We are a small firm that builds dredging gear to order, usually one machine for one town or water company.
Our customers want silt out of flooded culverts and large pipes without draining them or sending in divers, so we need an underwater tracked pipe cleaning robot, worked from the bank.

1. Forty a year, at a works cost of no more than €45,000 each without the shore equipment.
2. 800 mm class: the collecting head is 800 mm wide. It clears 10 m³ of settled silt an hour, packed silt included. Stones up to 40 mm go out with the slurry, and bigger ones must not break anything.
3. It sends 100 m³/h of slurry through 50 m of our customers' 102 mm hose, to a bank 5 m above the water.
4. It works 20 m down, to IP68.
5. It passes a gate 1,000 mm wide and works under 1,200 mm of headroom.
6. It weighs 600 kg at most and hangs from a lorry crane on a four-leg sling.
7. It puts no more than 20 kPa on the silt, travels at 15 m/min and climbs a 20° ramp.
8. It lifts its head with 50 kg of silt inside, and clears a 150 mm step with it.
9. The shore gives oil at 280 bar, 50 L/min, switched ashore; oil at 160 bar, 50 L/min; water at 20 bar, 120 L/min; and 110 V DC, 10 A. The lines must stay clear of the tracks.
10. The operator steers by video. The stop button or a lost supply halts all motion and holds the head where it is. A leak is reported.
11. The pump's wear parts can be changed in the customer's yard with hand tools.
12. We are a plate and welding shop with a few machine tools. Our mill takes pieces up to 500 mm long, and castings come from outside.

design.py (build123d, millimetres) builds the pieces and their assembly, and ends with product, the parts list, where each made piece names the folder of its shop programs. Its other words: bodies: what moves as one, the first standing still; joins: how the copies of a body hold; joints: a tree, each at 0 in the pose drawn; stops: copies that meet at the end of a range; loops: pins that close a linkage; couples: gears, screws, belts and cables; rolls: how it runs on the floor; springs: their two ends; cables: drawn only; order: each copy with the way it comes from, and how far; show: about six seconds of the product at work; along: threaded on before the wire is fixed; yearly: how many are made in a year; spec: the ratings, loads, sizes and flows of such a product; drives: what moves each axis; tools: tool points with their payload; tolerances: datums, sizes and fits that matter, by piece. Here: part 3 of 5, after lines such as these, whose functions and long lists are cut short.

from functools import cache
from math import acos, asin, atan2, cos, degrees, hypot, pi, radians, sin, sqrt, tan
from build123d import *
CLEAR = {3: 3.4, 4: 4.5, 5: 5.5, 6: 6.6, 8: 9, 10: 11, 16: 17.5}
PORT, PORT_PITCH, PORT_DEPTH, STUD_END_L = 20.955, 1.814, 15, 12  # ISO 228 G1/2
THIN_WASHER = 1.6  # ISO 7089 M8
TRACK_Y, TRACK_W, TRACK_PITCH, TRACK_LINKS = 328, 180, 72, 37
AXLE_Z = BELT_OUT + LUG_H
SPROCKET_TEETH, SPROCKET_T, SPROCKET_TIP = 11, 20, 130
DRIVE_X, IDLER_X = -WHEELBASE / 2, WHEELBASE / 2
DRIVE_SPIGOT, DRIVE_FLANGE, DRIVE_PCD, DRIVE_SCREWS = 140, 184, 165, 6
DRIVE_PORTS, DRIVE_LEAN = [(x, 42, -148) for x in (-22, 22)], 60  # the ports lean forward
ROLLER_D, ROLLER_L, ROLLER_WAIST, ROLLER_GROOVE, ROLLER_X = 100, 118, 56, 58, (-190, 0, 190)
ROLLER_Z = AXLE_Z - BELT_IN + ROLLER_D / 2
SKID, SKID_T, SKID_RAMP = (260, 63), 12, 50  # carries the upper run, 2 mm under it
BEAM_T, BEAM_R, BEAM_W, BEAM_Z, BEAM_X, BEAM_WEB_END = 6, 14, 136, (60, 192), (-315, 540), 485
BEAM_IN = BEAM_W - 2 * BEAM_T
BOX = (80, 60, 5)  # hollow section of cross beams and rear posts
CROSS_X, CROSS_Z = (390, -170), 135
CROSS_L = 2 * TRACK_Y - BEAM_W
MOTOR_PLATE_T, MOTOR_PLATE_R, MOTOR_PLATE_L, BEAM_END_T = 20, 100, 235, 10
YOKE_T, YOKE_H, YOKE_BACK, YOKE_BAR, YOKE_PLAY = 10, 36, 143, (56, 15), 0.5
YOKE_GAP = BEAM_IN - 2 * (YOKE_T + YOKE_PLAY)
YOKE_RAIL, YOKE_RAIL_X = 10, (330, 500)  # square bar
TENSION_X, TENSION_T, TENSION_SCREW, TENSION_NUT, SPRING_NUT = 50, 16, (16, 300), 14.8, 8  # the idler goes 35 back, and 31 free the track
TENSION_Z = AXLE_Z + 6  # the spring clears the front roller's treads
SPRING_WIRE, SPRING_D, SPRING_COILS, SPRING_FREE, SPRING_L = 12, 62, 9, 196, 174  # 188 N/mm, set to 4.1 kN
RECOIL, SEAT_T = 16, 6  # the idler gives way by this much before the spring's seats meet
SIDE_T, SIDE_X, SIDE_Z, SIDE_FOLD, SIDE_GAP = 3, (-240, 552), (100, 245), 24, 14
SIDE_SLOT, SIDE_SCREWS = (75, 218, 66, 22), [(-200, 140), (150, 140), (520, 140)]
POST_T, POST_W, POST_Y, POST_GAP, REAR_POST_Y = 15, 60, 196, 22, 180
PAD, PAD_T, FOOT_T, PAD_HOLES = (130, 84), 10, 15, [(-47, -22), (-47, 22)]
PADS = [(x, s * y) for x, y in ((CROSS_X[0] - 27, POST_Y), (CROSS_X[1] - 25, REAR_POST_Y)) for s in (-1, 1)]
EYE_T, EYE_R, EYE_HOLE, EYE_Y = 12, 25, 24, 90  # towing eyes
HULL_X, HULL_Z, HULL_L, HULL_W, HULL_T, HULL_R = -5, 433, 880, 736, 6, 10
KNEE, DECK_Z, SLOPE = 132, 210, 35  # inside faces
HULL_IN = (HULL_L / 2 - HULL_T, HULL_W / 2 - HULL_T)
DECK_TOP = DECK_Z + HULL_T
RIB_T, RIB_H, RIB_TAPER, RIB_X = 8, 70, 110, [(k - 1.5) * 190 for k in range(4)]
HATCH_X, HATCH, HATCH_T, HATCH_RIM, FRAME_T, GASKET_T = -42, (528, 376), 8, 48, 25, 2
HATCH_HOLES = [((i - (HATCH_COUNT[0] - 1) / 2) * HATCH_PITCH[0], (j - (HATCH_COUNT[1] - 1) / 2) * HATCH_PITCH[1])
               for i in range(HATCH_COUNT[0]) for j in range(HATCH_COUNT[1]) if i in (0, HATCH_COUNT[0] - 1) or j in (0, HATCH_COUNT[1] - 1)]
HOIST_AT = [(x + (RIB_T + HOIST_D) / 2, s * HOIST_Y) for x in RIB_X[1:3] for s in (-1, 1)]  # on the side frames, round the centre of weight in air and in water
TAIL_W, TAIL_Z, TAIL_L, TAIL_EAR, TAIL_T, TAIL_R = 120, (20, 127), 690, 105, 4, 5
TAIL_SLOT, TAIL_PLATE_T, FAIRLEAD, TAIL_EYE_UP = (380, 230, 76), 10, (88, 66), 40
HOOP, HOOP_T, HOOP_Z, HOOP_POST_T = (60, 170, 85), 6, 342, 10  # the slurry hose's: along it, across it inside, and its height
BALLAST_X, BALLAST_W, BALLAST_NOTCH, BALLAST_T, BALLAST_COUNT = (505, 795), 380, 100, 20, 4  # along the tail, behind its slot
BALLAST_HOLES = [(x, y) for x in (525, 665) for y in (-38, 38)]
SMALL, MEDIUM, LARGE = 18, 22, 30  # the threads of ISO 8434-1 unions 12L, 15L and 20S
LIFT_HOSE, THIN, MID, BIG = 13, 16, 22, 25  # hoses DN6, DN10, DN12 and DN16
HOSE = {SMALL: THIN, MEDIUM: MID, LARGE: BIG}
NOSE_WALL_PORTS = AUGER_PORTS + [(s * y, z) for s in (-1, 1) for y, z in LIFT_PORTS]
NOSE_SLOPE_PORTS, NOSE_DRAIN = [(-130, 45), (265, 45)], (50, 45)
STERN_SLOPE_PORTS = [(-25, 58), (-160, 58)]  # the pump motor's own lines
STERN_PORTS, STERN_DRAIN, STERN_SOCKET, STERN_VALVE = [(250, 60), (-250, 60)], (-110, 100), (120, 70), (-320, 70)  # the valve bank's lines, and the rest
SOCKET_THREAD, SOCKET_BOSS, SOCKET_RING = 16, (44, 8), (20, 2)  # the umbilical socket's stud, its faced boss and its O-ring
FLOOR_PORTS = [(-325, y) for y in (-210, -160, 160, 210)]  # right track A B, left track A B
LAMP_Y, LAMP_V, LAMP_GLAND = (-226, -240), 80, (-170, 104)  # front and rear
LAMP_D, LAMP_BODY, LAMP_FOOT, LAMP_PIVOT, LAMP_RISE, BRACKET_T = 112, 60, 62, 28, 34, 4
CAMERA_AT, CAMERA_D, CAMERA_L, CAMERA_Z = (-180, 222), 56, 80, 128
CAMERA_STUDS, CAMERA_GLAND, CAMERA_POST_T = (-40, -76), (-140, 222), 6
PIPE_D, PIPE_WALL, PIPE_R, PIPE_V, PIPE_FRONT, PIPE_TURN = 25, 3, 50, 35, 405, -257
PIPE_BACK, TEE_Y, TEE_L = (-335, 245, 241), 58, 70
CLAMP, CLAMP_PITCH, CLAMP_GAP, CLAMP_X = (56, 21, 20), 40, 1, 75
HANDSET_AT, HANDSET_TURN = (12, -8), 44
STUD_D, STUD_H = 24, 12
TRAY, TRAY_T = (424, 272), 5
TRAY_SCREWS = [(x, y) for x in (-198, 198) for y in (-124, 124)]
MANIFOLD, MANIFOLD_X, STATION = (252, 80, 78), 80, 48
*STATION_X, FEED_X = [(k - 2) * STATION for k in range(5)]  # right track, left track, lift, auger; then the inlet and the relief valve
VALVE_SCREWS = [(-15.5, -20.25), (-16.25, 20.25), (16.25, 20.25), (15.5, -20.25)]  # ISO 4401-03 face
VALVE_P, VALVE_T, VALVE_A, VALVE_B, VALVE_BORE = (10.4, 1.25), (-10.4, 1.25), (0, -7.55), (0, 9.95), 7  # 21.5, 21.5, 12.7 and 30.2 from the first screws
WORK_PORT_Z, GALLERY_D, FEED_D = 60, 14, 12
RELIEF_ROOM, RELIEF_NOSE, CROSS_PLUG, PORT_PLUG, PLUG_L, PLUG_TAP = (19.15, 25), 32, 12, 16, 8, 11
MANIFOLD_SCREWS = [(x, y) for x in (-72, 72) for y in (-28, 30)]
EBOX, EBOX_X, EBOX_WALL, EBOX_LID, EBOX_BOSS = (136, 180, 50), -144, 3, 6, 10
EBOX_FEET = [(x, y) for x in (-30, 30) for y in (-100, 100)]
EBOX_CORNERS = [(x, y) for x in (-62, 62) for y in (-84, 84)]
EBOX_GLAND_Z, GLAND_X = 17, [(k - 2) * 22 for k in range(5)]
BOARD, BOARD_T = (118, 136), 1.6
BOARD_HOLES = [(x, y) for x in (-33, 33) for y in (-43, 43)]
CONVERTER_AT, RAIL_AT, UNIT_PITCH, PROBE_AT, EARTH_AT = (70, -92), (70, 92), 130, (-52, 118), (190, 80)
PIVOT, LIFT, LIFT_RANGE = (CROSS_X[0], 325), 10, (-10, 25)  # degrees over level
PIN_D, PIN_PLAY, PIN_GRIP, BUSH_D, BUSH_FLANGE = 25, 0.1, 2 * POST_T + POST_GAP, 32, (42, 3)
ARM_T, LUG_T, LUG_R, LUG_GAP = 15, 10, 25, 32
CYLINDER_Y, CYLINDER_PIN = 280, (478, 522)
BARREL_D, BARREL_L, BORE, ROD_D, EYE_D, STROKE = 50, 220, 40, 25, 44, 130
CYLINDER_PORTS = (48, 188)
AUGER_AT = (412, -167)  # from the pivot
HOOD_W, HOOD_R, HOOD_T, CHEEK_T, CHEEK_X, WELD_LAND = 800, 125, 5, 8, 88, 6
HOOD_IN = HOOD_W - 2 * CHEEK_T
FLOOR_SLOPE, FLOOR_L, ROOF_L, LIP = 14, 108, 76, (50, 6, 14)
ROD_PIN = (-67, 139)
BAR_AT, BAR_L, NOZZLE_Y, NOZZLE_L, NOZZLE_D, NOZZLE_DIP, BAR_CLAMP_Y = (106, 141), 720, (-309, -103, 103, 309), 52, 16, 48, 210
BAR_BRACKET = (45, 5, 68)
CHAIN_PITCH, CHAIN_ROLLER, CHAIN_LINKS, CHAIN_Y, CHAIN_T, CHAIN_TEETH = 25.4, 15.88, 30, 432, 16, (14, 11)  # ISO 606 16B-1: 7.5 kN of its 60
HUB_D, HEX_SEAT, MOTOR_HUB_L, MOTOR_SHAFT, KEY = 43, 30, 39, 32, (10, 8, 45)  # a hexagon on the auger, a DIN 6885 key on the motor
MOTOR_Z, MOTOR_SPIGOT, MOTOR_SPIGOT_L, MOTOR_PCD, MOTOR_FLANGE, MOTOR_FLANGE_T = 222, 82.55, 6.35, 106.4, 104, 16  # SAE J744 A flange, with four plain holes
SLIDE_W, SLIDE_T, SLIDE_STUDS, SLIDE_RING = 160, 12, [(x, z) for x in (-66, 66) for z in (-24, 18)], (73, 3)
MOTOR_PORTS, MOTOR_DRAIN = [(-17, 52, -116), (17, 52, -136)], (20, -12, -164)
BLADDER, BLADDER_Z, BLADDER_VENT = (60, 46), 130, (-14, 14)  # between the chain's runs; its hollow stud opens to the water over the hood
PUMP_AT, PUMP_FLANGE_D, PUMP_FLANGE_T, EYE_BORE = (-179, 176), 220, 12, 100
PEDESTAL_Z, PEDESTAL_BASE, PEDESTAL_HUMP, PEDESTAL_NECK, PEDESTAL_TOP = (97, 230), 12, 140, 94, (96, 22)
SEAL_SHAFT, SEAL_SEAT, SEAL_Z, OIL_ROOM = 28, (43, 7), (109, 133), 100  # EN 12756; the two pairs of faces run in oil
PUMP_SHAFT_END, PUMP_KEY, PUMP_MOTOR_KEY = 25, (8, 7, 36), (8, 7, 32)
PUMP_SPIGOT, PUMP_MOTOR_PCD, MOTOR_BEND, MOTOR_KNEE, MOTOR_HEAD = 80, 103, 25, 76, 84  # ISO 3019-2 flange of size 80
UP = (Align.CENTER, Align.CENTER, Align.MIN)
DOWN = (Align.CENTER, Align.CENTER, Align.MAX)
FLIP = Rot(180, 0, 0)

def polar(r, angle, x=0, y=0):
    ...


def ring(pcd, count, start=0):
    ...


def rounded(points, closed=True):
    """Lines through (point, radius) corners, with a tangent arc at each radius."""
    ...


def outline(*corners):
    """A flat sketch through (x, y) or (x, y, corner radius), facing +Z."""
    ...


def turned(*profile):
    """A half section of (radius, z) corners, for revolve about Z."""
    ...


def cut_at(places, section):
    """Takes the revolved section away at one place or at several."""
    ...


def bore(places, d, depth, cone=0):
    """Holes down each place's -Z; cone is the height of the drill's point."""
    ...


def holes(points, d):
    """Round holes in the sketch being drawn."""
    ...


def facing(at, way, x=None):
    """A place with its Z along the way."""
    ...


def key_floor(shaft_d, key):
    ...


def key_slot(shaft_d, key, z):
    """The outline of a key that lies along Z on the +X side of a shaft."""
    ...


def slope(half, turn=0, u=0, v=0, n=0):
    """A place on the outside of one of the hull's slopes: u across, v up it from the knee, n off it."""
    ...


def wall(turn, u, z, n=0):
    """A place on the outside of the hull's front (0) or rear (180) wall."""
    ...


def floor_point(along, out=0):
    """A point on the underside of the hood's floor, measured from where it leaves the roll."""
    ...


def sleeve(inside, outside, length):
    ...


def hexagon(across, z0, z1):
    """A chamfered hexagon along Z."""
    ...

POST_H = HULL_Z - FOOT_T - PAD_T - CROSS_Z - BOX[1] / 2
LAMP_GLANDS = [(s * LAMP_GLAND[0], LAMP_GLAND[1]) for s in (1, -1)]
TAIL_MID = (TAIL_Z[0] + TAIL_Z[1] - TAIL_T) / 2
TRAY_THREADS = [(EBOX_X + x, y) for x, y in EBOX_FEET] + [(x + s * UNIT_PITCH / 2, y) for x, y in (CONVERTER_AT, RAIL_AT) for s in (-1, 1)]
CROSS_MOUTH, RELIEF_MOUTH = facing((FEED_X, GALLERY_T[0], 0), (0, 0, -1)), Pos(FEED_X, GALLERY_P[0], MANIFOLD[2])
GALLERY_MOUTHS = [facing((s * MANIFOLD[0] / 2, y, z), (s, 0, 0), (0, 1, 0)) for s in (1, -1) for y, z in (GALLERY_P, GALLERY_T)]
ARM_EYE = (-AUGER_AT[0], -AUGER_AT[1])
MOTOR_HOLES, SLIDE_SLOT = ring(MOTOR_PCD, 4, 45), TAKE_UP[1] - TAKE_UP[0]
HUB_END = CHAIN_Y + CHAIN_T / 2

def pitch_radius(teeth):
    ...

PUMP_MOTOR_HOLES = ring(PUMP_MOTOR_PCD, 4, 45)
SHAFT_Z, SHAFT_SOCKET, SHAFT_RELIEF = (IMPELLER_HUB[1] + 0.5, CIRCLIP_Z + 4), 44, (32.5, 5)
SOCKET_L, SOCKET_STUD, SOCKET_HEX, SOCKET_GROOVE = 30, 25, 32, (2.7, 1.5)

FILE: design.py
DRIVE_FACE, HUB_FACE, DRIVE_TAP = -BEAM_W / 2, -SPROCKET_T / 2, 17
DRIVE_DRAIN = facing((0, 0, -166), (0, 0, -1), (1, 0, 0))


@cache
def make_travel_drive():
    """The fixed part: flange, piston motor, brake and port block. Z points outward, from the middle of the track."""
    flange, spigot = DRIVE_FLANGE / 2, DRIVE_SPIGOT / 2 - 0.03
    with BuildPart() as piece:
        revolve(turned((0, -132), (58, -132), (62, -84), (spigot - 1, -82), (spigot, -81), (spigot, DRIVE_FACE), (flange, DRIVE_FACE), (flange, DRIVE_FACE + DRIVE_TAP), (74, DRIVE_FACE + DRIVE_TAP),
                       (74, -37), (40, -37), (40, 30), (0, 30)), Axis.Z)
        with BuildSketch(Plane.XY.offset(-132)):
            RectangleRounded(96, 2 * DRIVE_PORTS[0][1], 8)
        extrude(amount=-34)
        bore([facing((x, y, DRIVE_FACE), (0, 0, -1)) for x, y in ring(DRIVE_PCD, DRIVE_SCREWS, 30)], 10, DRIVE_TAP)
        bore([facing(at, (0, 1, 0)) for at in DRIVE_PORTS] + [DRIVE_DRAIN], PORT, PORT_DEPTH)
    return piece.part


@cache
def make_travel_hub():
    """The turning part, with the planetary gears in its drum."""
    flange, drum = DRIVE_FLANGE / 2, DRIVE_SPIGOT / 2 - 0.03
    with BuildPart() as piece:
        revolve(turned((40.03, -36.9), (76, -36.9), (76, HUB_FACE - DRIVE_TAP), (flange, HUB_FACE - DRIVE_TAP), (flange, HUB_FACE), (drum, HUB_FACE), (drum, 12), (drum - 2, 14), (drum - 2, 58), (drum - 6, 62),
                       (drum - 12, 62), (drum - 12, 59), (0, 59), (0, 30.1), (40.03, 30.1)), Axis.Z)
        with Locations(*[(0, y, 59) for y in (-36, 36)]):  # oil plugs
            Cylinder(8, 4, align=UP)
        bore([Pos(x, y, HUB_FACE) for x, y in ring(DRIVE_PCD, DRIVE_SCREWS)], 10, DRIVE_TAP)
    return piece.part


def chain_rollers():
    """The rollers' centres, from where the chain leaves the auger's sprocket on the +X side."""
    (big, small), radii = CHAIN_TEETH, [pitch_radius(n) for n in CHAIN_TEETH]
    lean = degrees(asin((radii[0] - radii[1]) / MOTOR_Z))
    run = MOTOR_Z * cos(radians(lean)) / CHAIN_PITCH
    over, under = small * (180 - 2 * lean) / 360, big * (180 + 2 * lean) / 360
    points = []
    for k in range(CHAIN_LINKS):
        s = k * (2 * run + over + under) / CHAIN_LINKS
        if s < run:
            points.append(polar(s * CHAIN_PITCH, 90 + lean, *polar(radii[0], lean)))
        elif s < run + over:
            points.append(polar(radii[1], lean + (s - run) * 360 / small, 0, MOTOR_Z))
        elif s < 2 * run + over:
            points.append(polar((s - run - over) * CHAIN_PITCH, 270 - lean, *polar(radii[1], 180 - lean, 0, MOTOR_Z)))
        else:
            points.append(polar(radii[0], 180 - lean + (s - 2 * run - over) * 360 / big))
    return points


@cache
def make_chain():
    rollers = chain_rollers()
    with BuildPart() as piece:
        with Locations(*rollers):
            Cylinder(CHAIN_ROLLER / 2, 36)
        for k, (a, b) in enumerate(zip(rollers, rollers[1:] + rollers[:1])):
            inside = 8.55 if k % 2 else 12.4
            with BuildSketch(Plane.XY.offset(inside), Plane.XY.offset(-inside - 3.6)):
                SlotCenterPoint(((a[0] + b[0]) / 2, (a[1] + b[1]) / 2), b, 21)
        extrude(amount=3.6)
    return piece.part


MOTOR_NECK, MOTOR_SCALLOP = 92, (26, 58)  # the scallops behind the flange take its nuts
MOTOR_BODY, MOTOR_SEAMS, MOTOR_COVER = (92, 94), (112, 124, 136), 12  # the seams lie between the plates of its gear set
MOTOR_TIES = [(x, y) for x in (-37, 37) for y in (-38, 38)]
AUGER_MOTOR_PORTS = [facing(at, (0, 1, 0), (0.25, 0, -1)) for at in MOTOR_PORTS] + [facing(MOTOR_DRAIN, (0, 0, -1), (0.1, 1, 0))]


@cache
def make_auger_motor():
    """Orbital motor: its flange's face is z = 0, its ports look along +Y."""
    with BuildPart() as piece:
        with BuildSketch():
            RectangleRounded(MOTOR_FLANGE, MOTOR_FLANGE, 12)
        extrude(amount=-MOTOR_FLANGE_T)
        with BuildSketch(Plane.XY.offset(-MOTOR_FLANGE_T)):
            RectangleRounded(84, 88, 12)
        extrude(amount=MOTOR_FLANGE_T - MOTOR_NECK)
        bore([Pos(x, y, -MOTOR_FLANGE_T) for x, y in MOTOR_HOLES], *MOTOR_SCALLOP)
        with BuildSketch(Plane.XY.offset(-MOTOR_NECK)):
            RectangleRounded(*MOTOR_BODY, 10)
        extrude(amount=MOTOR_DRAIN[2] + MOTOR_NECK)
        with BuildSketch(*[Plane.XY.offset(-z) for z in MOTOR_SEAMS]):
            Rectangle(MOTOR_FLANGE, MOTOR_FLANGE)
            RectangleRounded(MOTOR_BODY[0] - 2, MOTOR_BODY[1] - 2, 9, mode=Mode.SUBTRACT)
        extrude(amount=-1, mode=Mode.SUBTRACT)
        with BuildSketch(Plane.XY.offset(MOTOR_DRAIN[2])):  # the end cover's ears
            with Locations(*MOTOR_TIES):
                Circle(12)
        extrude(amount=MOTOR_COVER)
        cut_at([facing((x, y, MOTOR_DRAIN[2]), (0, 0, -1)) for x, y in MOTOR_TIES], turned((0, 0), (9, 0), (9, -6), (8, -6), (8, -1), (4.5, -1), (4.5, -6), (0, -6)))  # sunk tie bolts
        with BuildSketch(Plane.XZ.offset(-MOTOR_PORTS[0][1])):  # the ports' pad
            with Locations((0, (MOTOR_PORTS[0][2] + MOTOR_PORTS[1][2]) / 2)):
                RectangleRounded(68, 52, 14)
        extrude(amount=24)
        Cylinder(MOTOR_SPIGOT / 2, MOTOR_SPIGOT_L, align=UP)
        bore(Pos(0, 0, MOTOR_SPIGOT_L), MOTOR_SHAFT + 0.1, MOTOR_SPIGOT_L + 60)
        bore([Pos(x, y, 0) for x, y in MOTOR_HOLES], CLEAR[10], MOTOR_FLANGE_T)
        bore(AUGER_MOTOR_PORTS, PORT, PORT_DEPTH)
    return piece.part


MOTOR_END = HUB_END + SLIDE_T - HOOD_IN / 2  # of its sprocket, from the motor's flange
MOTOR_HUB = MOTOR_END - MOTOR_HUB_L


@cache
def make_auger_motor_shaft():
    r, collar, end = MOTOR_SHAFT / 2, MOTOR_SPIGOT_L + 0.1, MOTOR_END - 0.5
    with BuildPart() as piece:
        revolve(turned((0, -59.9), (r, -59.9), (r, collar), (r + 1.5, collar), (r + 1.5, MOTOR_HUB), (r, MOTOR_HUB), (r, end), (0, end)), Axis.Z)
        extrude(key_slot(MOTOR_SHAFT, KEY, end - 1 - KEY[2] / 2), KEY[1])
        bore(Pos(0, 0, end), 10, 20)
    return piece.part


BLADDER_STUD, BLADDER_STEM = Pos(*BLADDER_VENT, 0), CHEEK_T + 8


@cache
def make_case_bladder():
    """A diaphragm in a can, with water inside and oil round it: 30 mL make up for the air under the case's roof, and 25 either way for warmth."""
    r, high = BLADDER[0] / 2, BLADDER[1]
    with BuildPart() as piece:
        revolve(turned((0, 0), (r, 0), (r, high, 6), (0, high)), Axis.Z)
        male_end(BLADDER_STUD * Pos(0, 0, -BLADDER_STEM) * FLIP, CROSS_PLUG, BLADDER_STEM)
        bore(BLADDER_STUD * Pos(0, 0, 10), 7, BLADDER_STEM + 10)
        bore([Pos(x, y, high) for x, y in ring(r, 4)], 6, 3)
    return piece.part


MOTOR_TOP = Pos(0, 0, MOTOR_KNEE) * Rot(0, -MOTOR_BEND, 0) * Pos(0, 0, MOTOR_HEAD)
RETURN_PORT = MOTOR_TOP * Pos(0, 0, -26) * Rot(-30, 60, 0) * Pos(0, 0, 56)
PUMP_MOTOR_PORTS = [MOTOR_TOP * Pos(0, -6, 0), RETURN_PORT, facing((0, 37, 44), (0, 1, 0), (1, 0, 0))]  # pressure, return, drain
PUMP_MOTOR_T, PUMP_MOTOR_BOSS = 14, MOTOR_TOP * facing((30, 0, -44), (1, 0, 0))


@cache
def make_pump_motor():
    """Bent-axis piston motor: its flange's face is z = 0, and its cylinder block leans back."""
    with BuildPart() as piece:
        with BuildSketch():
            RectangleRounded(PEDESTAL_TOP[0], PEDESTAL_TOP[0], 8)
        extrude(amount=PUMP_MOTOR_T)
        revolve(turned((0, -7), (PUMP_SPIGOT / 2 - 0.03, -7), (PUMP_SPIGOT / 2 - 0.03, PUMP_MOTOR_T), (37, PUMP_MOTOR_T + 4), (37, MOTOR_KNEE + 16, 14), (0, MOTOR_KNEE + 16)), Axis.Z)
        with Locations(MOTOR_TOP):
            Cylinder(30, MOTOR_HEAD + 8, align=DOWN)
        with BuildSketch(Plane(MOTOR_TOP)):
            RectangleRounded(62, 63, 10)
        extrude(amount=-34)
        with Locations(PUMP_MOTOR_BOSS, PUMP_MOTOR_PORTS[2] * Pos(0, 0, -4)):
            Cylinder(14, 8)
        with Locations(RETURN_PORT):
            Cylinder(17, 50, align=DOWN)
        bore(facing((0, 0, -7), (0, 0, -1)), PUMP_SHAFT_END + 0.1, 57)
        bore(Pos(0, 0, 50), 30.1, 10.1)
        bore([Pos(x, y, PUMP_MOTOR_T) for x, y in PUMP_MOTOR_HOLES], CLEAR[8], PUMP_MOTOR_T)
        bore(PUMP_MOTOR_PORTS, PORT, PORT_DEPTH)
    return piece.part


@cache
def make_pump_motor_plug():
    """The head of the plug that shuts the motor's spare drain port."""
    with BuildPart() as piece:
        revolve(turned((0, 0), (11, 0), (11, 3), (10, 4), (0, 4)), Axis.Z)
        with BuildSketch(Plane.XY.offset(4)):
            RegularPolygon(5, 6, major_radius=False)
        extrude(amount=-3.5, mode=Mode.SUBTRACT)
    return piece.part


@cache
def make_pump_motor_shaft():
    r, low = PUMP_SHAFT_END / 2, SHAFT_Z[1] + 3 - SHAFT_SOCKET - PEDESTAL_Z[1]
    with BuildPart() as piece:
        revolve(turned((0, low), (r - 1, low), (r, low + 1), (r, -8.5), (14, -8.5), (14, -7.1), (r, -7.1), (r, 40), (15, 40), (15, 49.9), (0, 49.9)), Axis.Z)
        extrude(key_slot(PUMP_SHAFT_END, PUMP_MOTOR_KEY, low + 4 + PUMP_MOTOR_KEY[2] / 2), PUMP_MOTOR_KEY[1])
    return piece.part


@cache
def make_seal_seat():
    return sleeve(SEAL_SHAFT + 2, *SEAL_SEAT)


@cache
def make_seal_head():
    """The turning part of the double seal: a face at either end, with one spring between their bellows."""
    r, out, top = SEAL_SHAFT / 2, SEAL_SEAT[0] / 2, SEAL_Z[1] - SEAL_Z[0]
    coils = [p for z in (7, 11, 15) for p in ((out - 3, z - 1), (out, z + 1))]
    with BuildPart() as piece:
        revolve(turned((r, 2), (r + 2, 2), (r + 2, 0), (r + 5, 0), (r + 5, 2), (out, 2), (out, 5), *coils, (out - 3, top - 6), (out, top - 5), (out, top - 2), (r + 5, top - 2), (r + 5, top),
                       (r + 2, top), (r + 2, top - 2), (r, top - 2)), Axis.Z)
    return piece.part


CYLINDER_BOSS = 33


@cache
def make_cylinder_barrel():
    """Its foot's eye is the origin; it lies along X, with its ports on +Z."""
    r = BARREL_D / 2
    with BuildPart() as piece:
        revolve(outline((29, 0), (29, r - 3), (32, r), (BARREL_L - 26, r), (BARREL_L - 24, r + 2), (BARREL_L - 2, r + 2), (BARREL_L, r), (BARREL_L, 0)), Axis.X)
        Cylinder(EYE_D / 2, LUG_GAP - 1, rotation=(90, 0, 0))
        Box(30, LUG_GAP - 1, 32, align=(Align.MIN, Align.CENTER, Align.CENTER))
        with Locations(*[(x, 0, 0) for x in CYLINDER_PORTS]):
            Cylinder(13, CYLINDER_BOSS, align=UP)
        revolve(outline((37, 0), (37, BORE / 2), (37 + PISTON + STROKE, BORE / 2), (37 + PISTON + STROKE, ROD_D / 2 + 0.03), (BARREL_L, ROD_D / 2 + 0.03), (BARREL_L, 0)), Axis.X, mode=Mode.SUBTRACT)
        bore(facing((0, LUG_GAP / 2, 0), (0, 1, 0)), PIN_D, LUG_GAP)
        bore([Pos(x, 0, CYLINDER_BOSS) for x in CYLINDER_PORTS], 14, 11)
        bore([Pos(x, 0, CYLINDER_BOSS) for x in CYLINDER_PORTS], 5, 16)
    return piece.part


PISTON, CLOSED = 22, 248


@cache
def make_cylinder_rod():
    """Its eye is the origin; rod and piston lie along -X."""
    back = 37 - CLOSED
    with BuildPart() as piece:
        revolve(outline((back, 0), (back, BORE / 2 - 0.03), (back + PISTON, BORE / 2 - 0.03), (back + PISTON, ROD_D / 2), (-15, ROD_D / 2), (-15, 0)), Axis.X)
        Cylinder(EYE_D / 2, LUG_GAP - 1, rotation=(90, 0, 0))
        bore(facing((0, LUG_GAP / 2, 0), (0, 1, 0)), PIN_D, LUG_GAP)
    return piece.part


# Every hose ends in a swivel nut, which is screwed on to the 24 degree cone of an adaptor, a bulkhead union or a tee.
FERRULE = {LIFT_HOSE: (17, 24, 4), THIN: (21, 28, 8), MID: (28, 38, 11), BIG: (32, 44, 14)}  # outside, length, bore
HOSE_NUT, UNION_BORE = {LIFT_HOSE: SMALL, THIN: SMALL, MID: MEDIUM, BIG: LARGE}, {size: FERRULE[hose][2] for size, hose in HOSE.items()}
UNION_PITCH = {SMALL: 1.5, MEDIUM: 1.5, LARGE: 2}
UNION_NUT, UNION_HEX = {SMALL: 22, MEDIUM: 27, LARGE: 36}, {SMALL: 24, MEDIUM: 27, LARGE: 41}
HEX_H, CONE, NUT_GRIP, NECK, SOCKET, LOCK_NUT = 9, 12, 9, 11, 6, 8
UNION_OUT, UNION_IN = HEX_H + CONE, HULL_T + LOCK_NUT + CONE + 2  # from a fitting's seat to its outer and its inner end


def ferrule(hose, place):
    """A crimped sleeve along the place's Z, with the hose's socket in its end."""
    d, length, way = FERRULE[hose]
    with Locations(place):
        add(Solid.revolve(turned((way / 2, 0), (d / 2 - 1.5, 0), (d / 2, 1.5), (d / 2, length), (hose / 2 + 0.3, length), (hose / 2 + 0.3, length - SOCKET), (way / 2, length - SOCKET)), 360, Axis.Z))


def male_end(place, d, length):
    """A thread that runs back from the place, down its -Z."""
    with Locations(place):
        add(Solid.revolve(turned((0, 0), (d / 2 - 1, 0), (d / 2, -1), (d / 2, -length), (0, -length)), 360, Axis.Z))


def swivel_nut(hose):
    """Its cone seats at z = 0."""
    size, way = HOSE_NUT[hose], FERRULE[hose][2]
    add(hexagon(UNION_NUT[size], -NUT_GRIP, NECK - 3))
    Cylinder(way / 2 + 2.2, NECK, align=UP)
    bore(Pos(0, 0, 0), size, NUT_GRIP)
    bore(Pos(0, 0, NECK), way, NECK)


def elbow_mouth(stem, r, leg, angle=90):
    return Pos(r, 0, stem) * Rot(0, angle, 0) * Pos(-r, 0, leg)


def elbow_tube(hose, stem, r, leg, angle=90):
    """A swept bend from the nut, up and then toward +X."""
    way, mouth = FERRULE[hose][2], elbow_mouth(stem, r, leg, angle)
    path = rounded([(Vector(0, 0, NECK), 0), (Vector(0, 0, stem + r * tan(radians(angle) / 2)), r), (mouth.position, 0)], closed=False)
    with BuildSketch(mode=Mode.PRIVATE) as section:
        Circle(way / 2 + 2.2)
        Circle(way / 2, mode=Mode.SUBTRACT)
    sweep(Pos(0, 0, NECK) * section.sketch_local.face(), path)


def nipple(size, place):
    """The male half of an ISO 16028 flat-face coupling, along the place's Z; its valve is shut."""
    across = UNION_NUT[size] - 2
    with Locations(place):
        add(hexagon(across, 0, 14))
        add(Solid.revolve(turned((0, 14), (across / 2 - 1, 14), (across / 2 - 1, 32), (across / 2 - 3, 33), (across / 2 - 3, 37), (across / 2 - 2, 38), (across / 2 - 2, 54), (0, 54)), 360, Axis.Z))


# hose, then stem, radius, leg and angle
ELBOWS = {"Small elbow": (THIN, 12, 18, 4), "Lift elbow": (LIFT_HOSE, 12, 18, 4), "Large elbow": (BIG, 12, 36, 6, 45), "Motor elbow": (THIN, 12, 20, 8), "Drain elbow": (THIN, 60, 22, 8),
          "Jet elbow": (MID, 12, 22, 4), "Pressure elbow": (BIG, 16, 28, 6, 110), "Return elbow": (BIG, 12, 36, 6, 135)}
STERN_ELBOWS = {"Supply elbow": (LARGE, 129, 30, 60), "Tank elbow": (LARGE, 69, 30, 10)}


@cache
def make_adaptor(size):
    """A G1/2 stud, with a soft seal under its hexagon."""
    with BuildPart() as piece:
        male_end(Pos(0, 0, -STUD_END_L) * Rot(180, 0, 0), PORT, STUD_END_L)
        add(hexagon(32 if size == LARGE else 27, 0, HEX_H))
        male_end(Pos(0, 0, UNION_OUT), size, CONE)
        bore(Pos(0, 0, UNION_OUT), UNION_BORE[size], UNION_OUT + STUD_END_L)
    return piece.part


@cache
def make_bulkhead(size):
    """Its hexagon seals on the outside of the wall, at z = 0; the lock nut goes on over its long inner thread."""
    with BuildPart() as piece:
        male_end(Pos(0, 0, -UNION_IN) * Rot(180, 0, 0), size, UNION_IN)
        add(hexagon(UNION_HEX[size], 0, HEX_H))
        male_end(Pos(0, 0, UNION_OUT), size, CONE)
        bore(Pos(0, 0, UNION_OUT), UNION_BORE[size], UNION_OUT + UNION_IN)
    return piece.part


@cache
def make_hose_end(hose):
    with BuildPart() as piece:
        swivel_nut(hose)
        ferrule(hose, Pos(0, 0, NECK))
    return piece.part


@cache
def make_hose_elbow(hose, *shape):
    with BuildPart() as piece:
        swivel_nut(hose)
        elbow_tube(hose, *shape)
        ferrule(hose, elbow_mouth(*shape))
    return piece.part


@cache
def make_stern_elbow(size, *shape):
    with BuildPart() as piece:
        swivel_nut(HOSE[size])
        elbow_tube(HOSE[size], *shape)
        nipple(size, elbow_mouth(*shape))
    return piece.part

@cache
def make_quick_coupling(size):
    with BuildPart() as piece:
        swivel_nut(HOSE[size])
        nipple(size, Pos(0, 0, NECK))
    return piece.part


TEE_Z, TEE_ARM = 22, 25
TEE_RUN, TEE_BRANCH = Pos(0, 0, TEE_Z + TEE_ARM), facing((TEE_ARM, 0, TEE_Z), (1, 0, 0), (0, 0, 1))


@cache
def make_hose_tee():
    """A run tee on a swivel nut."""
    way = UNION_BORE[SMALL]
    with BuildPart() as piece:
        swivel_nut(THIN)
        with Locations((0, 0, TEE_Z)):
            Box(SMALL + 1, SMALL + 1, 2 * (TEE_Z - NECK))
        for end in (TEE_RUN, TEE_BRANCH):
            male_end(end, SMALL, TEE_ARM - 5)
        bore(TEE_RUN, way, TEE_Z + TEE_ARM)
        bore(TEE_BRANCH, way, TEE_ARM)
    return piece.part


HULL_VALVE_IN = HULL_T + LOCK_NUT + 4


@cache
def make_hull_valve():
    """Lets oil or air out of the hull and no water in. Its cap is pulled to vent the hull before the hatch is undone, and takes the vacuum tester."""
    with BuildPart() as piece:
        male_end(Pos(0, 0, -HULL_VALVE_IN) * Rot(180, 0, 0), LARGE, HULL_VALVE_IN)
        add(hexagon(UNION_HEX[LARGE], 0, HEX_H))
        revolve(turned((0, HEX_H), (18, HEX_H), (18, 34), (6, 36), (6, 42), (12, 42), (12, 48), (0, 48)), Axis.Z)
        bore(Pos(0, 0, 0), 20, HULL_VALVE_IN)
        with Locations(*[Rot(0, 0, a) * Pos(18, 0, 22) for a in range(0, 360, 90)]):  # outlets
            Box(8, 10, 12, mode=Mode.SUBTRACT)
    return piece.part


BANJO_MOUTH = facing((11, 0, 12), (1, 0, 0))


@cache
def make_banjo():
    with BuildPart() as piece:
        revolve(turned((0, -9), (7, -9), (7, 0), (11, 0), (14, 4), (14, 20), (11, 24), (0, 24)), Axis.Z)
        add(hexagon(22, 24, 31))
        bore(Pos(0, 0, 16), 6, 25)
        bore(BANJO_MOUTH * Pos(0, 0, 4), FERRULE[LIFT_HOSE][2], 15)
        ferrule(LIFT_HOSE, BANJO_MOUTH)
    return piece.part


WATER_PORT, WATER_THREAD, WATER_BORE = facing((-30, 0, 0), (-1, 0, 0)), 26.441, 19  # ISO 228 G3/4


@cache
def make_pipe_tee():
    """Butt-weld ends along Y, and a branch on -X."""
    with BuildPart() as piece:
        Cylinder(PIPE_D / 2 + 3, TEE_L, rotation=(90, 0, 0))
        with Locations(WATER_PORT):
            Cylinder(17, 20, align=DOWN)
        Cylinder(PIPE_D / 2 - PIPE_WALL, TEE_L, rotation=(90, 0, 0), mode=Mode.SUBTRACT)
        bore(WATER_PORT, WATER_THREAD, PORT_DEPTH)
        bore(WATER_PORT, WATER_BORE - 1, 30)
    return piece.part


@cache
def make_water_coupling():
    """The plug of a quick coupling for the umbilical's DN25 water hose."""
    with BuildPart() as piece:
        male_end(Pos(0, 0, -STUD_END_L) * Rot(180, 0, 0), WATER_THREAD, STUD_END_L)
        add(hexagon(32, 0, HEX_H))
        revolve(turned((0, HEX_H), (14, HEX_H), (14, 20), (12, 22), (12, 26), (14, 28), (14, 42), (0, 42)), Axis.Z)
        bore(Pos(0, 0, 42), WATER_BORE, 42 + STUD_END_L)
    return piece.part


VALVE_H, COMPENSATOR_H, VALVE_WAYS = 42, 40, (VALVE_P, VALVE_T, VALVE_A, VALVE_B)
VALVE_PLUG = facing((0, -35, VALVE_H + 16), (0, -1, 0))


@cache
def make_valve():
    """Solenoid spool valve on an ISO 4401-03 face, its spool along Y."""
    with BuildPart() as piece:
        Box(45, 66, VALVE_H, align=UP)
        with Locations((0, 0, 23)):
            Cylinder(19.5, 170, rotation=(90, 0, 0))
            Cylinder(13, 200, rotation=(90, 0, 0))
        with Locations((0, 0, VALVE_H)):
            Box(20, 70, 28, align=UP)
        bore([Pos(x, y, VALVE_H) for x, y in VALVE_SCREWS], CLEAR[5], VALVE_H)
        bore([facing((x, y, 0), (0, 0, -1)) for x, y in VALVE_WAYS], VALVE_BORE, 14)
        bore(VALVE_PLUG, 7, 6)
    return piece.part


@cache
def make_compensator():
    """A sandwich plate under a valve: it keeps 8 bar across the spool at any load, so that the flow follows the coil's current."""
    with BuildPart() as piece:
        Box(45, 76, COMPENSATOR_H, align=UP)
        with Locations(facing((0, 38, COMPENSATOR_H / 2), (0, 1, 0))):
            add(hexagon(22, 0, 8))
        bore([Pos(x, y, COMPENSATOR_H) for x, y in VALVE_SCREWS], CLEAR[5], COMPENSATOR_H)
        bore([Pos(x, y, COMPENSATOR_H) for x, y in VALVE_WAYS], VALVE_BORE, COMPENSATOR_H)
    return piece.part


@cache
def make_plug(d):
    """DIN 906: its taper thread seals, and it lies flush."""
    with BuildPart() as piece:
        Cylinder(d / 2, PLUG_L, align=DOWN)
        with BuildSketch():
            RegularPolygon(d / 4, 6, major_radius=False)
        extrude(amount=-5, mode=Mode.SUBTRACT)
    return piece.part


@cache
def make_relief_valve():
    with BuildPart() as piece:
        nose, neck = GALLERY_D / 2 - 0.03, RELIEF_ROOM[1] - 1
        revolve(turned((0, -RELIEF_NOSE), (nose - 0.5, -RELIEF_NOSE), (nose, 0.5 - RELIEF_NOSE), (nose, -neck), (7.5, -neck), (7.5, -STUD_END_L), (PORT / 2, -STUD_END_L), (PORT / 2, 22), (5, 22), (5, 28), (0, 28)), Axis.Z)
        add(hexagon(24, 0, 10))
    return piece.part


EBOX_GLANDS = [facing((x, s * EBOX[1] / 2, EBOX_GLAND_Z), (0, s, 0), (0, 0, 1)) for s in (-1, 1) for x in GLAND_X]


@cache
def make_electrical_box():
    x, y, z = EBOX
    with BuildPart() as piece:
        with BuildSketch():
            RectangleRounded(x, y, 6)
        extrude(amount=z)
        Box(80, y + 36, 3, align=UP)
        with BuildSketch(Plane.XY.offset(EBOX_WALL)):
            Rectangle(x - 2 * EBOX_WALL, y - 2 * EBOX_WALL)
            holes(EBOX_CORNERS, 11)
        extrude(amount=z, mode=Mode.SUBTRACT)
        with Locations(*BOARD_HOLES):
            Cylinder(3.5, EBOX_BOSS, align=UP)
        bore([Pos(*at, EBOX_BOSS) for at in BOARD_HOLES], 3, 8)
        bore([Pos(*at, z) for at in EBOX_CORNERS], 4, 10)
        bore([Pos(*at, 3) for at in EBOX_FEET], CLEAR[5], 3)
        bore(EBOX_GLANDS, 12, EBOX_WALL)
    return piece.part


@cache
def make_box_lid():
    with BuildPart() as piece:
        with BuildSketch():
            RectangleRounded(*EBOX[:2], 6)
            holes(EBOX_CORNERS, CLEAR[4])
        extrude(amount=EBOX_LID)
    return piece.part


def tray_unit_foot(width):
    Box(UNIT_PITCH + 16, width, 3, align=UP)
    bore([Pos(s * UNIT_PITCH / 2, 0, 3) for s in (-1, 1)], CLEAR[5], 3)


@cache
def make_converter():
    with BuildPart() as piece:
        tray_unit_foot(20)
        Box(110, 64, 26, align=UP)
        with Locations(*[(0, y, 26) for y in range(-28, 29, 8)]):
            Box(110, 3, 6, align=UP)
    return piece.part


@cache
def make_terminal_rail():
    with BuildPart() as piece:
        tray_unit_foot(35)
        with Locations(*[(x, 0, 3) for x in range(-45, 46, 10)]):
            Box(9, 48, 32, align=UP)
    return piece.part


EARTH_MOUTH = facing((-18, 0, 2.5), (-1, 0, 0))


@cache
def make_earth_lug():
    with BuildPart() as piece:
        with BuildSketch():
            Circle(5)
            Rectangle(12, 4, align=(Align.MAX, Align.CENTER))
            holes([(0, 0)], CLEAR[5])
        extrude(amount=1)
        with Locations(EARTH_MOUTH):
            Cylinder(2.4, 9, align=DOWN)
    return piece.part


PROBE_TOP = 26


@cache
def make_leak_probe():
    with BuildPart() as piece:
        revolve(turned((0, -15), (6, -15), (6, PROBE_TOP - 4), (4, PROBE_TOP), (0, PROBE_TOP)), Axis.Z)
        add(hexagon(17, 0, 5))
    return piece.part


LAMP_FRONT, LAMP_BACK, LAMP_GLASS, LENS_RING = 62, -6, 84, 46
LENSES, BEZEL_SCREWS = [(0, 0)] + ring(LENS_RING, 5, 20), ring(96, 6, 30)


@cache
def make_lamp():
    """It shines along Z; its foot, on -Y, turns on X."""
    body, rim = LAMP_BODY / 2, LAMP_D / 2
    with BuildPart() as piece:
        revolve(turned((0, LAMP_BACK), (body, LAMP_BACK, 5), (body, LAMP_FRONT - 24), (rim - 10, LAMP_FRONT - 14), (rim, LAMP_FRONT - 14), (rim, LAMP_FRONT, 4), (LAMP_GLASS / 2 + 2, LAMP_FRONT),
                       (LAMP_GLASS / 2, LAMP_FRONT - 2), (LAMP_GLASS / 2, LAMP_FRONT - 10), (0, LAMP_FRONT - 10)), Axis.Z)
        extrude(Plane.YZ * outline((-LAMP_RISE - 11, -11, 10), (-20, -11), (-20, 11), (-LAMP_RISE - 11, 11, 10)), LAMP_FOOT / 2, both=True)
        bore([facing((s * LAMP_FOOT / 2, -LAMP_RISE, 0), (s, 0, 0)) for s in (-1, 1)], 8, 14)
        with Locations((0, 8, LAMP_BACK)):
            Cylinder(7, 8, align=DOWN)
        cut_at([Pos(x, y, LAMP_FRONT) for x, y in BEZEL_SCREWS], turned((0, 0), (3.5, 0), (3.5, -2), (3, -2), (3, -0.5), (1.5, -0.5), (1.5, -2.5), (0, -2.5)))  # sunk socket heads
    return piece.part


@cache
def make_lamp_face():
    with BuildPart() as piece:
        with BuildSketch():
            Circle(LAMP_GLASS / 2)
            holes(LENSES, 15)
        extrude(amount=4)
    return piece.part


@cache
def make_lamp_lenses():
    with BuildPart() as piece:
        Cylinder(LAMP_GLASS / 2, 2, align=UP)
        with Locations(*LENSES):
            Cylinder(7.5, 6.5, align=UP)
    return piece.part


@cache
def make_camera():
    """It looks along Z."""
    r = CAMERA_D / 2
    with BuildPart() as piece:
        revolve(turned((0, 0), (r - 2, 0, 3), (r - 2, CAMERA_L - 22), (r, CAMERA_L - 22), (r, CAMERA_L, 2), (r - 8, CAMERA_L), (r - 8, CAMERA_L - 5), (8, CAMERA_L - 5), (5, CAMERA_L - 2), (0, CAMERA_L - 2)), Axis.Z)
        bore([facing((0, y, 0), (0, 0, -1)) for y in (-14, 14)], 6, 10)
    return piece.part


HANDSET_H = 94


@cache
def make_handset():
    """The operator's radio control; its front looks along -Y."""
    with BuildPart() as piece:
        for z, wide, deep in ((0, 104, 66), (36, 126, 76), (HANDSET_H, 138, 84)):
            with BuildSketch(Plane.XY.offset(z)):
                RectangleRounded(wide, deep, 12)
        loft(ruled=True)
        with BuildSketch(Plane.XZ.offset(32)):  # battery door
            with Locations((0, 21)):
                RectangleRounded(56, 26, 5)
        extrude(amount=10, mode=Mode.SUBTRACT)
        with Locations((0, -42, 74)):
            Box(82, 10, 26, mode=Mode.SUBTRACT)
    return piece.part


@cache
def make_handset_keys():
    with BuildPart() as piece:
        with Locations((0, -38, 74)):
            Box(82, 2, 26)
        with Locations(*[(x, -41, 74) for x in (-27, 0, 27)]):
            Box(24, 4, 23)
    return piece.part


@cache
def make_handset_guard():
    """Its top panel, with two levers and the stop button inside a guard."""
    with BuildPart() as piece:
        with BuildSketch():
            RectangleRounded(130, 78, 10)
        extrude(amount=3)
        for y, high in ((-30, 52), (40, 74)):
            hoop = outline((-62, 1), (-82, high - 6, 5), (0, high + 4, 300), (82, high - 6, 5), (62, 1), (48, 1), (69, high - 14), (0, high - 5, 300), (-69, high - 14), (-48, 1))
            extrude(Plane.XZ.offset(-y) * hoop, 9, dir=(0, -1, 0))
        for x in (-24, 34):
            revolve(Pos(x, 0, 0) * turned((0, 0), (17, 0), (15, 14), (5, 30), (4, 48), (7, 50), (7, 68, 4), (0, 68)), Axis((x, 0, 0), (0, 0, 1)))
        with Locations((5, 22, 0)):
            Cylinder(9, 18, align=UP)
    return piece.part


# ================================================================ Places: the right side comes first
SIDES = (-1, 1)


def side(x, y, z):
    """A sketch stood up as the robot is seen from its right; its Z points to the right."""
    return Pos(x, y, z) * Rot(90, 0, 0)


def outward(s, x, y, z):
    """The same on either side, with Z away from the middle."""
    return Pos(x, s * y, z) * Rot(0, 0, 90 + 90 * s) * Rot(90, 0, 0)


def lifted(places, z):
    return [place * Pos(0, 0, z) for place in places]


def behind(places, z):
    """On the far side of a wall that is z thick."""
    return [place * Pos(0, 0, -z) * FLIP for place in places]


def pattern(places, points, z=0):
    return [place * Pos(x, y, z) for place in places for x, y in points]


def both_ends(places, z):
    return [place * end * Pos(0, 0, z) for place in places for end in (Pos(), FLIP)]


def fork(x, y, z, gap, t):
    """The two plates of a fork, on each side."""
    return [side(x, s * y + dy, z) for s in SIDES for dy in (-gap / 2, gap / 2 + t)]


def cones(fittings):
    """Where a swivel nut seats on each adaptor or bulkhead union."""
    return lifted(fittings, UNION_OUT)


def swung(places, *angles):
    return [place * Rot(0, 0, angle) for place, angle in zip(places, angles)]


def on_shaft(shaft, d, key, z):
    return shaft * facing((key_floor(d, key), 0, z), (1, 0, 0), (0, 0, 1))


HULL = Pos(HULL_X, 0, HULL_Z)
TAIL = HULL * Rot(0, 0, 180) * Pos(HULL_L / 2, 0, 0)
TRAY_TOP = HULL * Pos(HATCH_X, 0, HULL_T + STUD_H + TRAY_T)
BLOCK, BOX_BASE = TRAY_TOP * Pos(MANIFOLD_X, 0, 0), TRAY_TOP * Pos(EBOX_X, 0, 0)
HEAD = Pos(PIVOT[0], 0, PIVOT[1]) * Rot(0, -LIFT, 0) * Pos(AUGER_AT[0], 0, AUGER_AT[1])
PUMP = HEAD * Pos(PUMP_AT[0], 0, PUMP_AT[1])
AUGER = HEAD * facing((0, 0, 0), (0, 1, 0), (1, 0, 0))
AT = {}

# ---- Undercarriage
DRIVE_AXES = [outward(s, DRIVE_X, TRACK_Y, AXLE_Z) for s in SIDES]
DRIVES = swung(DRIVE_AXES, -DRIVE_LEAN, DRIVE_LEAN)
IDLERS = [side(IDLER_X, s * TRACK_Y, AXLE_Z) for s in SIDES]
ROLLERS = [side(x, s * TRACK_Y, ROLLER_Z) for s in SIDES for x in ROLLER_X]
BEAM_TOP = CROSS_Z + BOX[1] / 2
AT["Track beam"] = [Pos(0, s * TRACK_Y, 0) for s in SIDES]
AT["Cross beam"] = [side(x, CROSS_L / 2, CROSS_Z) for x in CROSS_X]
AT["Rear post"] = [Pos(CROSS_X[1], s * REAR_POST_Y, BEAM_TOP) * Rot(0, 0, 90) for s in SIDES]
AT["Front post"] = fork(PIVOT[0], POST_Y, PIVOT[1], POST_GAP, POST_T)
AT["Post pad"] = [Pos(x, y, BEAM_TOP + POST_H) for x, y in PADS]
AT["Towing eye"] = [Pos(x, s * EYE_Y, CROSS_Z) * Rot(0, 0, turn) * side(BOX[0] / 2 + EYE_R + 5, EYE_T / 2, 0) for x, turn in zip(CROSS_X, (0, 180)) for s in SIDES]
AT["Motor plate"] = [side(DRIVE_X, s * (CROSS_L - MOTOR_PLATE_T) / 2 + MOTOR_PLATE_T / 2, AXLE_Z) for s in SIDES]
AT["Tension plate"] = [facing((TENSION_X, s * TRACK_Y, TENSION_Z), (1, 0, 0), (0, 1, 0)) for s in SIDES]
AT["Beam end"] = [facing((BEAM_X[0], s * TRACK_Y, AXLE_Z), (1, 0, 0), (0, 1, 0)) for s in SIDES]
AT["Track skid"] = [side(0, s * TRACK_Y + SKID_T / 2, BEAM_Z[1]) for s in SIDES]
AT["Yoke rail"] = [Pos(YOKE_RAIL_X[0], s * TRACK_Y + t * (BEAM_IN - YOKE_RAIL) / 2, AXLE_Z + u * ((YOKE_H + YOKE_RAIL) / 2 + YOKE_PLAY)) for s in SIDES for t in SIDES for u in SIDES]
AT["Yoke arm"] = both_ends(IDLERS, YOKE_GAP / 2)
AT["Yoke bar"] = lifted(AT["Tension plate"], IDLER_X - YOKE_BACK - YOKE_BAR[1] - TENSION_X)
AT["Tension screw"], AT["Recoil spring"] = lifted(AT["Yoke bar"], YOKE_BAR[1]), lifted(AT["Yoke bar"], -SEAT_T - SPRING_L)
AT["Spring seat"] = behind(AT["Yoke bar"], 0) + lifted(AT["Yoke bar"], -SPRING_L - 2 * SEAT_T)
AT["Tension nut"], AT["Spring nut"] = behind(AT["Tension plate"], 0) + lifted(AT["Tension plate"], TENSION_T), behind(AT["Spring seat"][2:], 0)
AT["Idler"] = AT["Idler axle"] = IDLERS
AT["Track roller"] = AT["Roller axle"] = ROLLERS
AT["Idler screw"], AT["Roller screw"] = lifted(AT["Yoke arm"], YOKE_T), both_ends(ROLLERS, BEAM_W / 2 + 2)
AT["Axle washer"] = both_ends(ROLLERS, BEAM_W / 2)
AT["Travel drive"] = DRIVES
AT["Travel hub"] = swung(DRIVE_AXES, 90, 90)
AT["Track sprocket"] = lifted(AT["Travel hub"], HUB_FACE)
AT["Sprocket screw, thread lock"] = pattern(AT["Track sprocket"], ring(DRIVE_PCD, DRIVE_SCREWS), SPROCKET_T)
AT["Drive screw"] = pattern(behind(DRIVES, MOTOR_PLATE_T - DRIVE_FACE), ring(DRIVE_PCD, DRIVE_SCREWS, 30))
AT["Track"] = [side(0, s * TRACK_Y, AXLE_Z) for s in SIDES]
AT["Right side plate"], AT["Left side plate"] = ([Pos(0, s * (TRACK_Y + BEAM_W / 2 + SIDE_GAP), 0)] for s in SIDES)
AT["Side spacer"] = [outward(s, x, TRACK_Y + BEAM_W / 2, z) for s in SIDES for x, z in SIDE_SCREWS]
AT["Side screw"] = lifted(AT["Side spacer"], SIDE_GAP + SIDE_T)

# ---- Hull
AT["Hull tub"] = AT["Hull nose"] = AT["Right jet pipe"] = AT["Left jet pipe"] = [HULL]
AT["Hull stern"] = [HULL * Rot(0, 0, 180)]
AT["Floor rib"] = [HULL * facing((x - RIB_T / 2, 0, 0), (1, 0, 0), (0, 1, 0)) for x in RIB_X]
AT["Side frame"] = [HULL * facing((x - s * RIB_T / 2, 0, 0), (s, 0, 0), (0, s, 0)) for x in RIB_X for s in SIDES]
AT["Deck"] = [HULL * Pos(0, 0, DECK_Z)]
AT["Hoist socket"] = AT["Hoist plug"] = pattern([HULL], HOIST_AT, DECK_TOP)
AT["Hatch gasket"] = [HULL * Pos(HATCH_X, 0, DECK_TOP)]
AT["Hatch frame"], AT["Hatch"] = lifted(AT["Hatch gasket"], -FRAME_T), lifted(AT["Hatch gasket"], GASKET_T)
AT["Hatch screw"] = pattern(AT["Hatch"], HATCH_HOLES, HATCH_T)
AT["Hull foot"] = lifted(AT["Post pad"], PAD_T)
AT["Foot washer"] = behind(pattern(AT["Post pad"], PAD_HOLES), 0)
AT["Foot screw"] = lifted(AT["Foot washer"], 2)
AT["Tail"] = [TAIL]
AT["Tail plate"] = [TAIL * facing((TAIL_L - TAIL_PLATE_T, 0, TAIL_MID), (1, 0, 0), (0, 1, 0))]
AT["Tail eye"] = [TAIL * Pos(TAIL_L + EYE_R + 5, 0, TAIL_MID + TAIL_EYE_UP - EYE_T / 2)]
AT["Hoop post"], AT["Hose hoop"] = [TAIL * side(0, TAIL_W / 2 + HOOP_POST_T, 0)], [TAIL * Pos(0, 0, HOOP_Z)]
AT["Ballast plate"] = [TAIL * Pos(0, 0, TAIL_Z[1] + k * BALLAST_T) for k in range(BALLAST_COUNT)]
AT["Ballast screw"] = pattern(AT["Ballast plate"][-1:], BALLAST_HOLES, BALLAST_T)
AT["Ballast washer"] = behind(AT["Ballast screw"], BALLAST_COUNT * BALLAST_T + TAIL_T)
AT["Ballast nut"] = lifted(AT["Ballast washer"], 2)
AT["Hull lug"] = fork(CYLINDER_PIN[0], CYLINDER_Y, CYLINDER_PIN[1], LUG_GAP, LUG_T)
AT["Lamp bracket"] = [HULL * slope(HULL_IN[0], turn, way * y, LAMP_V) for turn, way, y in zip((0, 180), (1, -1), LAMP_Y)]
AT["Lamp"] = [place * Pos(0, 0, LAMP_PIVOT) * Rot(90 - SLOPE, 0, 0) * Pos(0, LAMP_RISE, 0) for place in AT["Lamp bracket"]]
AT["Lamp lenses"], AT["Lamp face"] = lifted(AT["Lamp"], LAMP_FRONT - 10), lifted(AT["Lamp"], LAMP_FRONT - 8)
AT["Lamp screw"] = [place * facing((s * (LAMP_FOOT / 2 + 0.1 + BRACKET_T), 0, LAMP_PIVOT), (s, 0, 0)) for place in AT["Lamp bracket"] for s in SIDES]
AT["Camera post"] = [HULL * Pos(*CAMERA_AT, DECK_TOP + STUD_H)]
AT["Camera"] = [AT["Camera post"][0] * facing((0, 0, CAMERA_Z), (1, 0, 0), (0, 1, 0))]
AT["Camera screw"] = pattern(behind(AT["Camera"], CAMERA_POST_T), [(0, -14), (0, 14)])
POST_STUDS = pattern(AT["Camera post"], [(x, 0) for x in CAMERA_STUDS], -STUD_H)
AT["Stud"] = pattern([TRAY_TOP], TRAY_SCREWS, -TRAY_T - STUD_H) + POST_STUDS
AT["Stud washer"] = pattern([TRAY_TOP], TRAY_SCREWS) + lifted(POST_STUDS, STUD_H + CAMERA_POST_T)
AT["Stud screw"] = lifted(AT["Stud washer"], THIN_WASHER)
AT["Pipe tee"] = [HULL * Pos(PIPE_BACK[0], TEE_Y, PIPE_BACK[2])]
AT["Clamp cap"] = ([HULL * slope(HULL_IN[1], 90 * s, -s * CLAMP_X, PIPE_V, CLAMP[1]) * facing((-CLAMP[2] / 2, 0, 0), (1, 0, 0), (0, 1, 0)) for s in SIDES]
                   + [HEAD * side(BAR_AT[0], s * BAR_CLAMP_Y + CLAMP[2] / 2, BAR_AT[1]) for s in SIDES])
AT["Clamp base"] = [place * Rot(0, 0, 180) for place in AT["Clamp cap"]]
AT["Clamp screw"] = [place * facing((s * CLAMP_PITCH / 2, CLAMP[1] + over, CLAMP[2] / 2), (0, 1, 0)) for place, over in zip(AT["Clamp cap"], (0, 0, BAR_BRACKET[1], BAR_BRACKET[1])) for s in SIDES]
AT["Handset"] = [AT["Hatch"][0] * Pos(HANDSET_AT[0] - HULL_X - HATCH_X, HANDSET_AT[1], HATCH_T) * Rot(0, 0, HANDSET_TURN)]
AT["Handset keys"], AT["Handset guard"] = AT["Handset"], lifted(AT["Handset"], HANDSET_H)

# ---- Through the hull's walls
AT["Small bulkhead"] = ([HULL * wall(0, *at) for at in NOSE_WALL_PORTS] + [HULL * facing((*at, 0), (0, 0, -1), (1, 0, 0)) for at in FLOOR_PORTS]
                        + [HULL * slope(HULL_IN[0], 0, *NOSE_DRAIN), HULL * wall(180, *STERN_DRAIN)])
AT["Medium bulkhead"] = [HULL * wall(180, *at) for at in STERN_PORTS]
AT["Large bulkhead"] = [HULL * slope(HULL_IN[0], turn, *at) for turn, points in ((0, NOSE_SLOPE_PORTS), (180, STERN_SLOPE_PORTS)) for at in points]
AT["Hull valve"], AT["Socket boss"] = [HULL * wall(180, *STERN_VALVE)], [HULL * wall(180, *STERN_SOCKET)]
AT["Umbilical socket"], AT["Socket nut"] = lifted(AT["Socket boss"], SOCKET_BOSS[1]), behind(AT["Socket boss"], HULL_T)
AT["Socket O-ring"] = lifted(AT["Umbilical socket"], SOCKET_GROOVE[1] / 2)
AT["Small lock nut"], AT["Medium lock nut"] = behind(AT["Small bulkhead"], HULL_T), behind(AT["Medium bulkhead"], HULL_T)
AT["Large lock nut"] = behind(AT["Large bulkhead"] + AT["Hull valve"], HULL_T)
AT["Hull gland"] = [HULL * slope(HULL_IN[0], turn, *at) for turn, at in zip((0, 180), LAMP_GLANDS)] + [HULL * Pos(*CAMERA_GLAND, DECK_TOP)]

# ---- On the tray
AT["Tray"], AT["Manifold"], AT["Electrical box"] = lifted([TRAY_TOP], -TRAY_T), [BLOCK], [BOX_BASE]
AT["Manifold screw"] = behind(pattern([BLOCK], MANIFOLD_SCREWS), TRAY_T)
AT["Compensator"] = [BLOCK * Pos(x, 0, MANIFOLD[2]) for x in STATION_X]
VALVES = lifted(AT["Compensator"], COMPENSATOR_H)
AT["Valve"], AT["Lift valve"], AT["Auger valve"] = VALVES[:2], VALVES[2:3], VALVES[3:]
AT["Valve screw"] = pattern(VALVES, VALVE_SCREWS, VALVE_H)
AT["Relief valve"], AT["Cross plug"], AT["Port plug"] = [BLOCK * RELIEF_MOUTH], [BLOCK * CROSS_MOUTH], [BLOCK * place for place in GALLERY_MOUTHS]
AT["Box gland"] = [BOX_BASE * place for place in EBOX_GLANDS]
AT["Driver board"], AT["Box lid"] = lifted([BOX_BASE], EBOX_BOSS), lifted([BOX_BASE], EBOX[2])
AT["Board screw"], AT["Lid screw"] = pattern(AT["Driver board"], BOARD_HOLES, BOARD_T), pattern(AT["Box lid"], EBOX_CORNERS, EBOX_LID)
AT["Converter"], AT["Terminal rail"], AT["Leak probe"] = (pattern([TRAY_TOP], [at]) for at in (CONVERTER_AT, RAIL_AT, PROBE_AT))
AT["Tray screw"] = pattern([TRAY_TOP], TRAY_THREADS, 3)
AT["Earth lug"], AT["Earth screw"] = (pattern([TRAY_TOP], [EARTH_AT], z) for z in (0, 1))

# ---- Lift
ROD_EYE = (HEAD * Pos(ROD_PIN[0], 0, ROD_PIN[1])).position
CYLINDER_L = hypot(ROD_EYE.X - CYLINDER_PIN[0], ROD_EYE.Z - CYLINDER_PIN[1])
CYLINDER_DIP = degrees(atan2(CYLINDER_PIN[1] - ROD_EYE.Z, ROD_EYE.X - CYLINDER_PIN[0]))
AT["Cylinder barrel"] = [Pos(CYLINDER_PIN[0], s * CYLINDER_Y, CYLINDER_PIN[1]) * Rot(0, CYLINDER_DIP, 0) for s in SIDES]
AT["Cylinder rod"] = [place * Pos(CYLINDER_L, 0, 0) for place in AT["Cylinder barrel"]]
AT["Banjo"] = [place * Pos(x, 0, CYLINDER_BOSS) * Rot(0, 0, -s * turn) for s, place in zip(SIDES, AT["Cylinder barrel"]) for x, turn in zip(CYLINDER_PORTS, (25, 135))]
AT["Lift arm"] = [HEAD * side(0, s * POST_Y + ARM_T / 2, 0) for s in SIDES]
AT["Arm bush"] = both_ends([HEAD * side(ARM_EYE[0], s * POST_Y, ARM_EYE[1]) for s in SIDES], ARM_T / 2)
AT["Hood lug"] = [HEAD * place for place in fork(0, CYLINDER_Y, 0, LUG_GAP, LUG_T)]
AT["Pivot pin"] = [outward(s, x, y + PIN_GRIP / 2, z) for x, y, z in ((PIVOT[0], POST_Y, PIVOT[1]), (CYLINDER_PIN[0], CYLINDER_Y, CYLINDER_PIN[1]), (ROD_EYE.X, CYLINDER_Y, ROD_EYE.Z)) for s in SIDES]

# ---- Hood
LIP_X, LIP_Z = floor_point(FLOOR_L + LIP[2] - LIP[0] / 2)
BAR = HEAD * side(BAR_AT[0], 0, BAR_AT[1]) * Rot(0, 0, -NOZZLE_DIP)
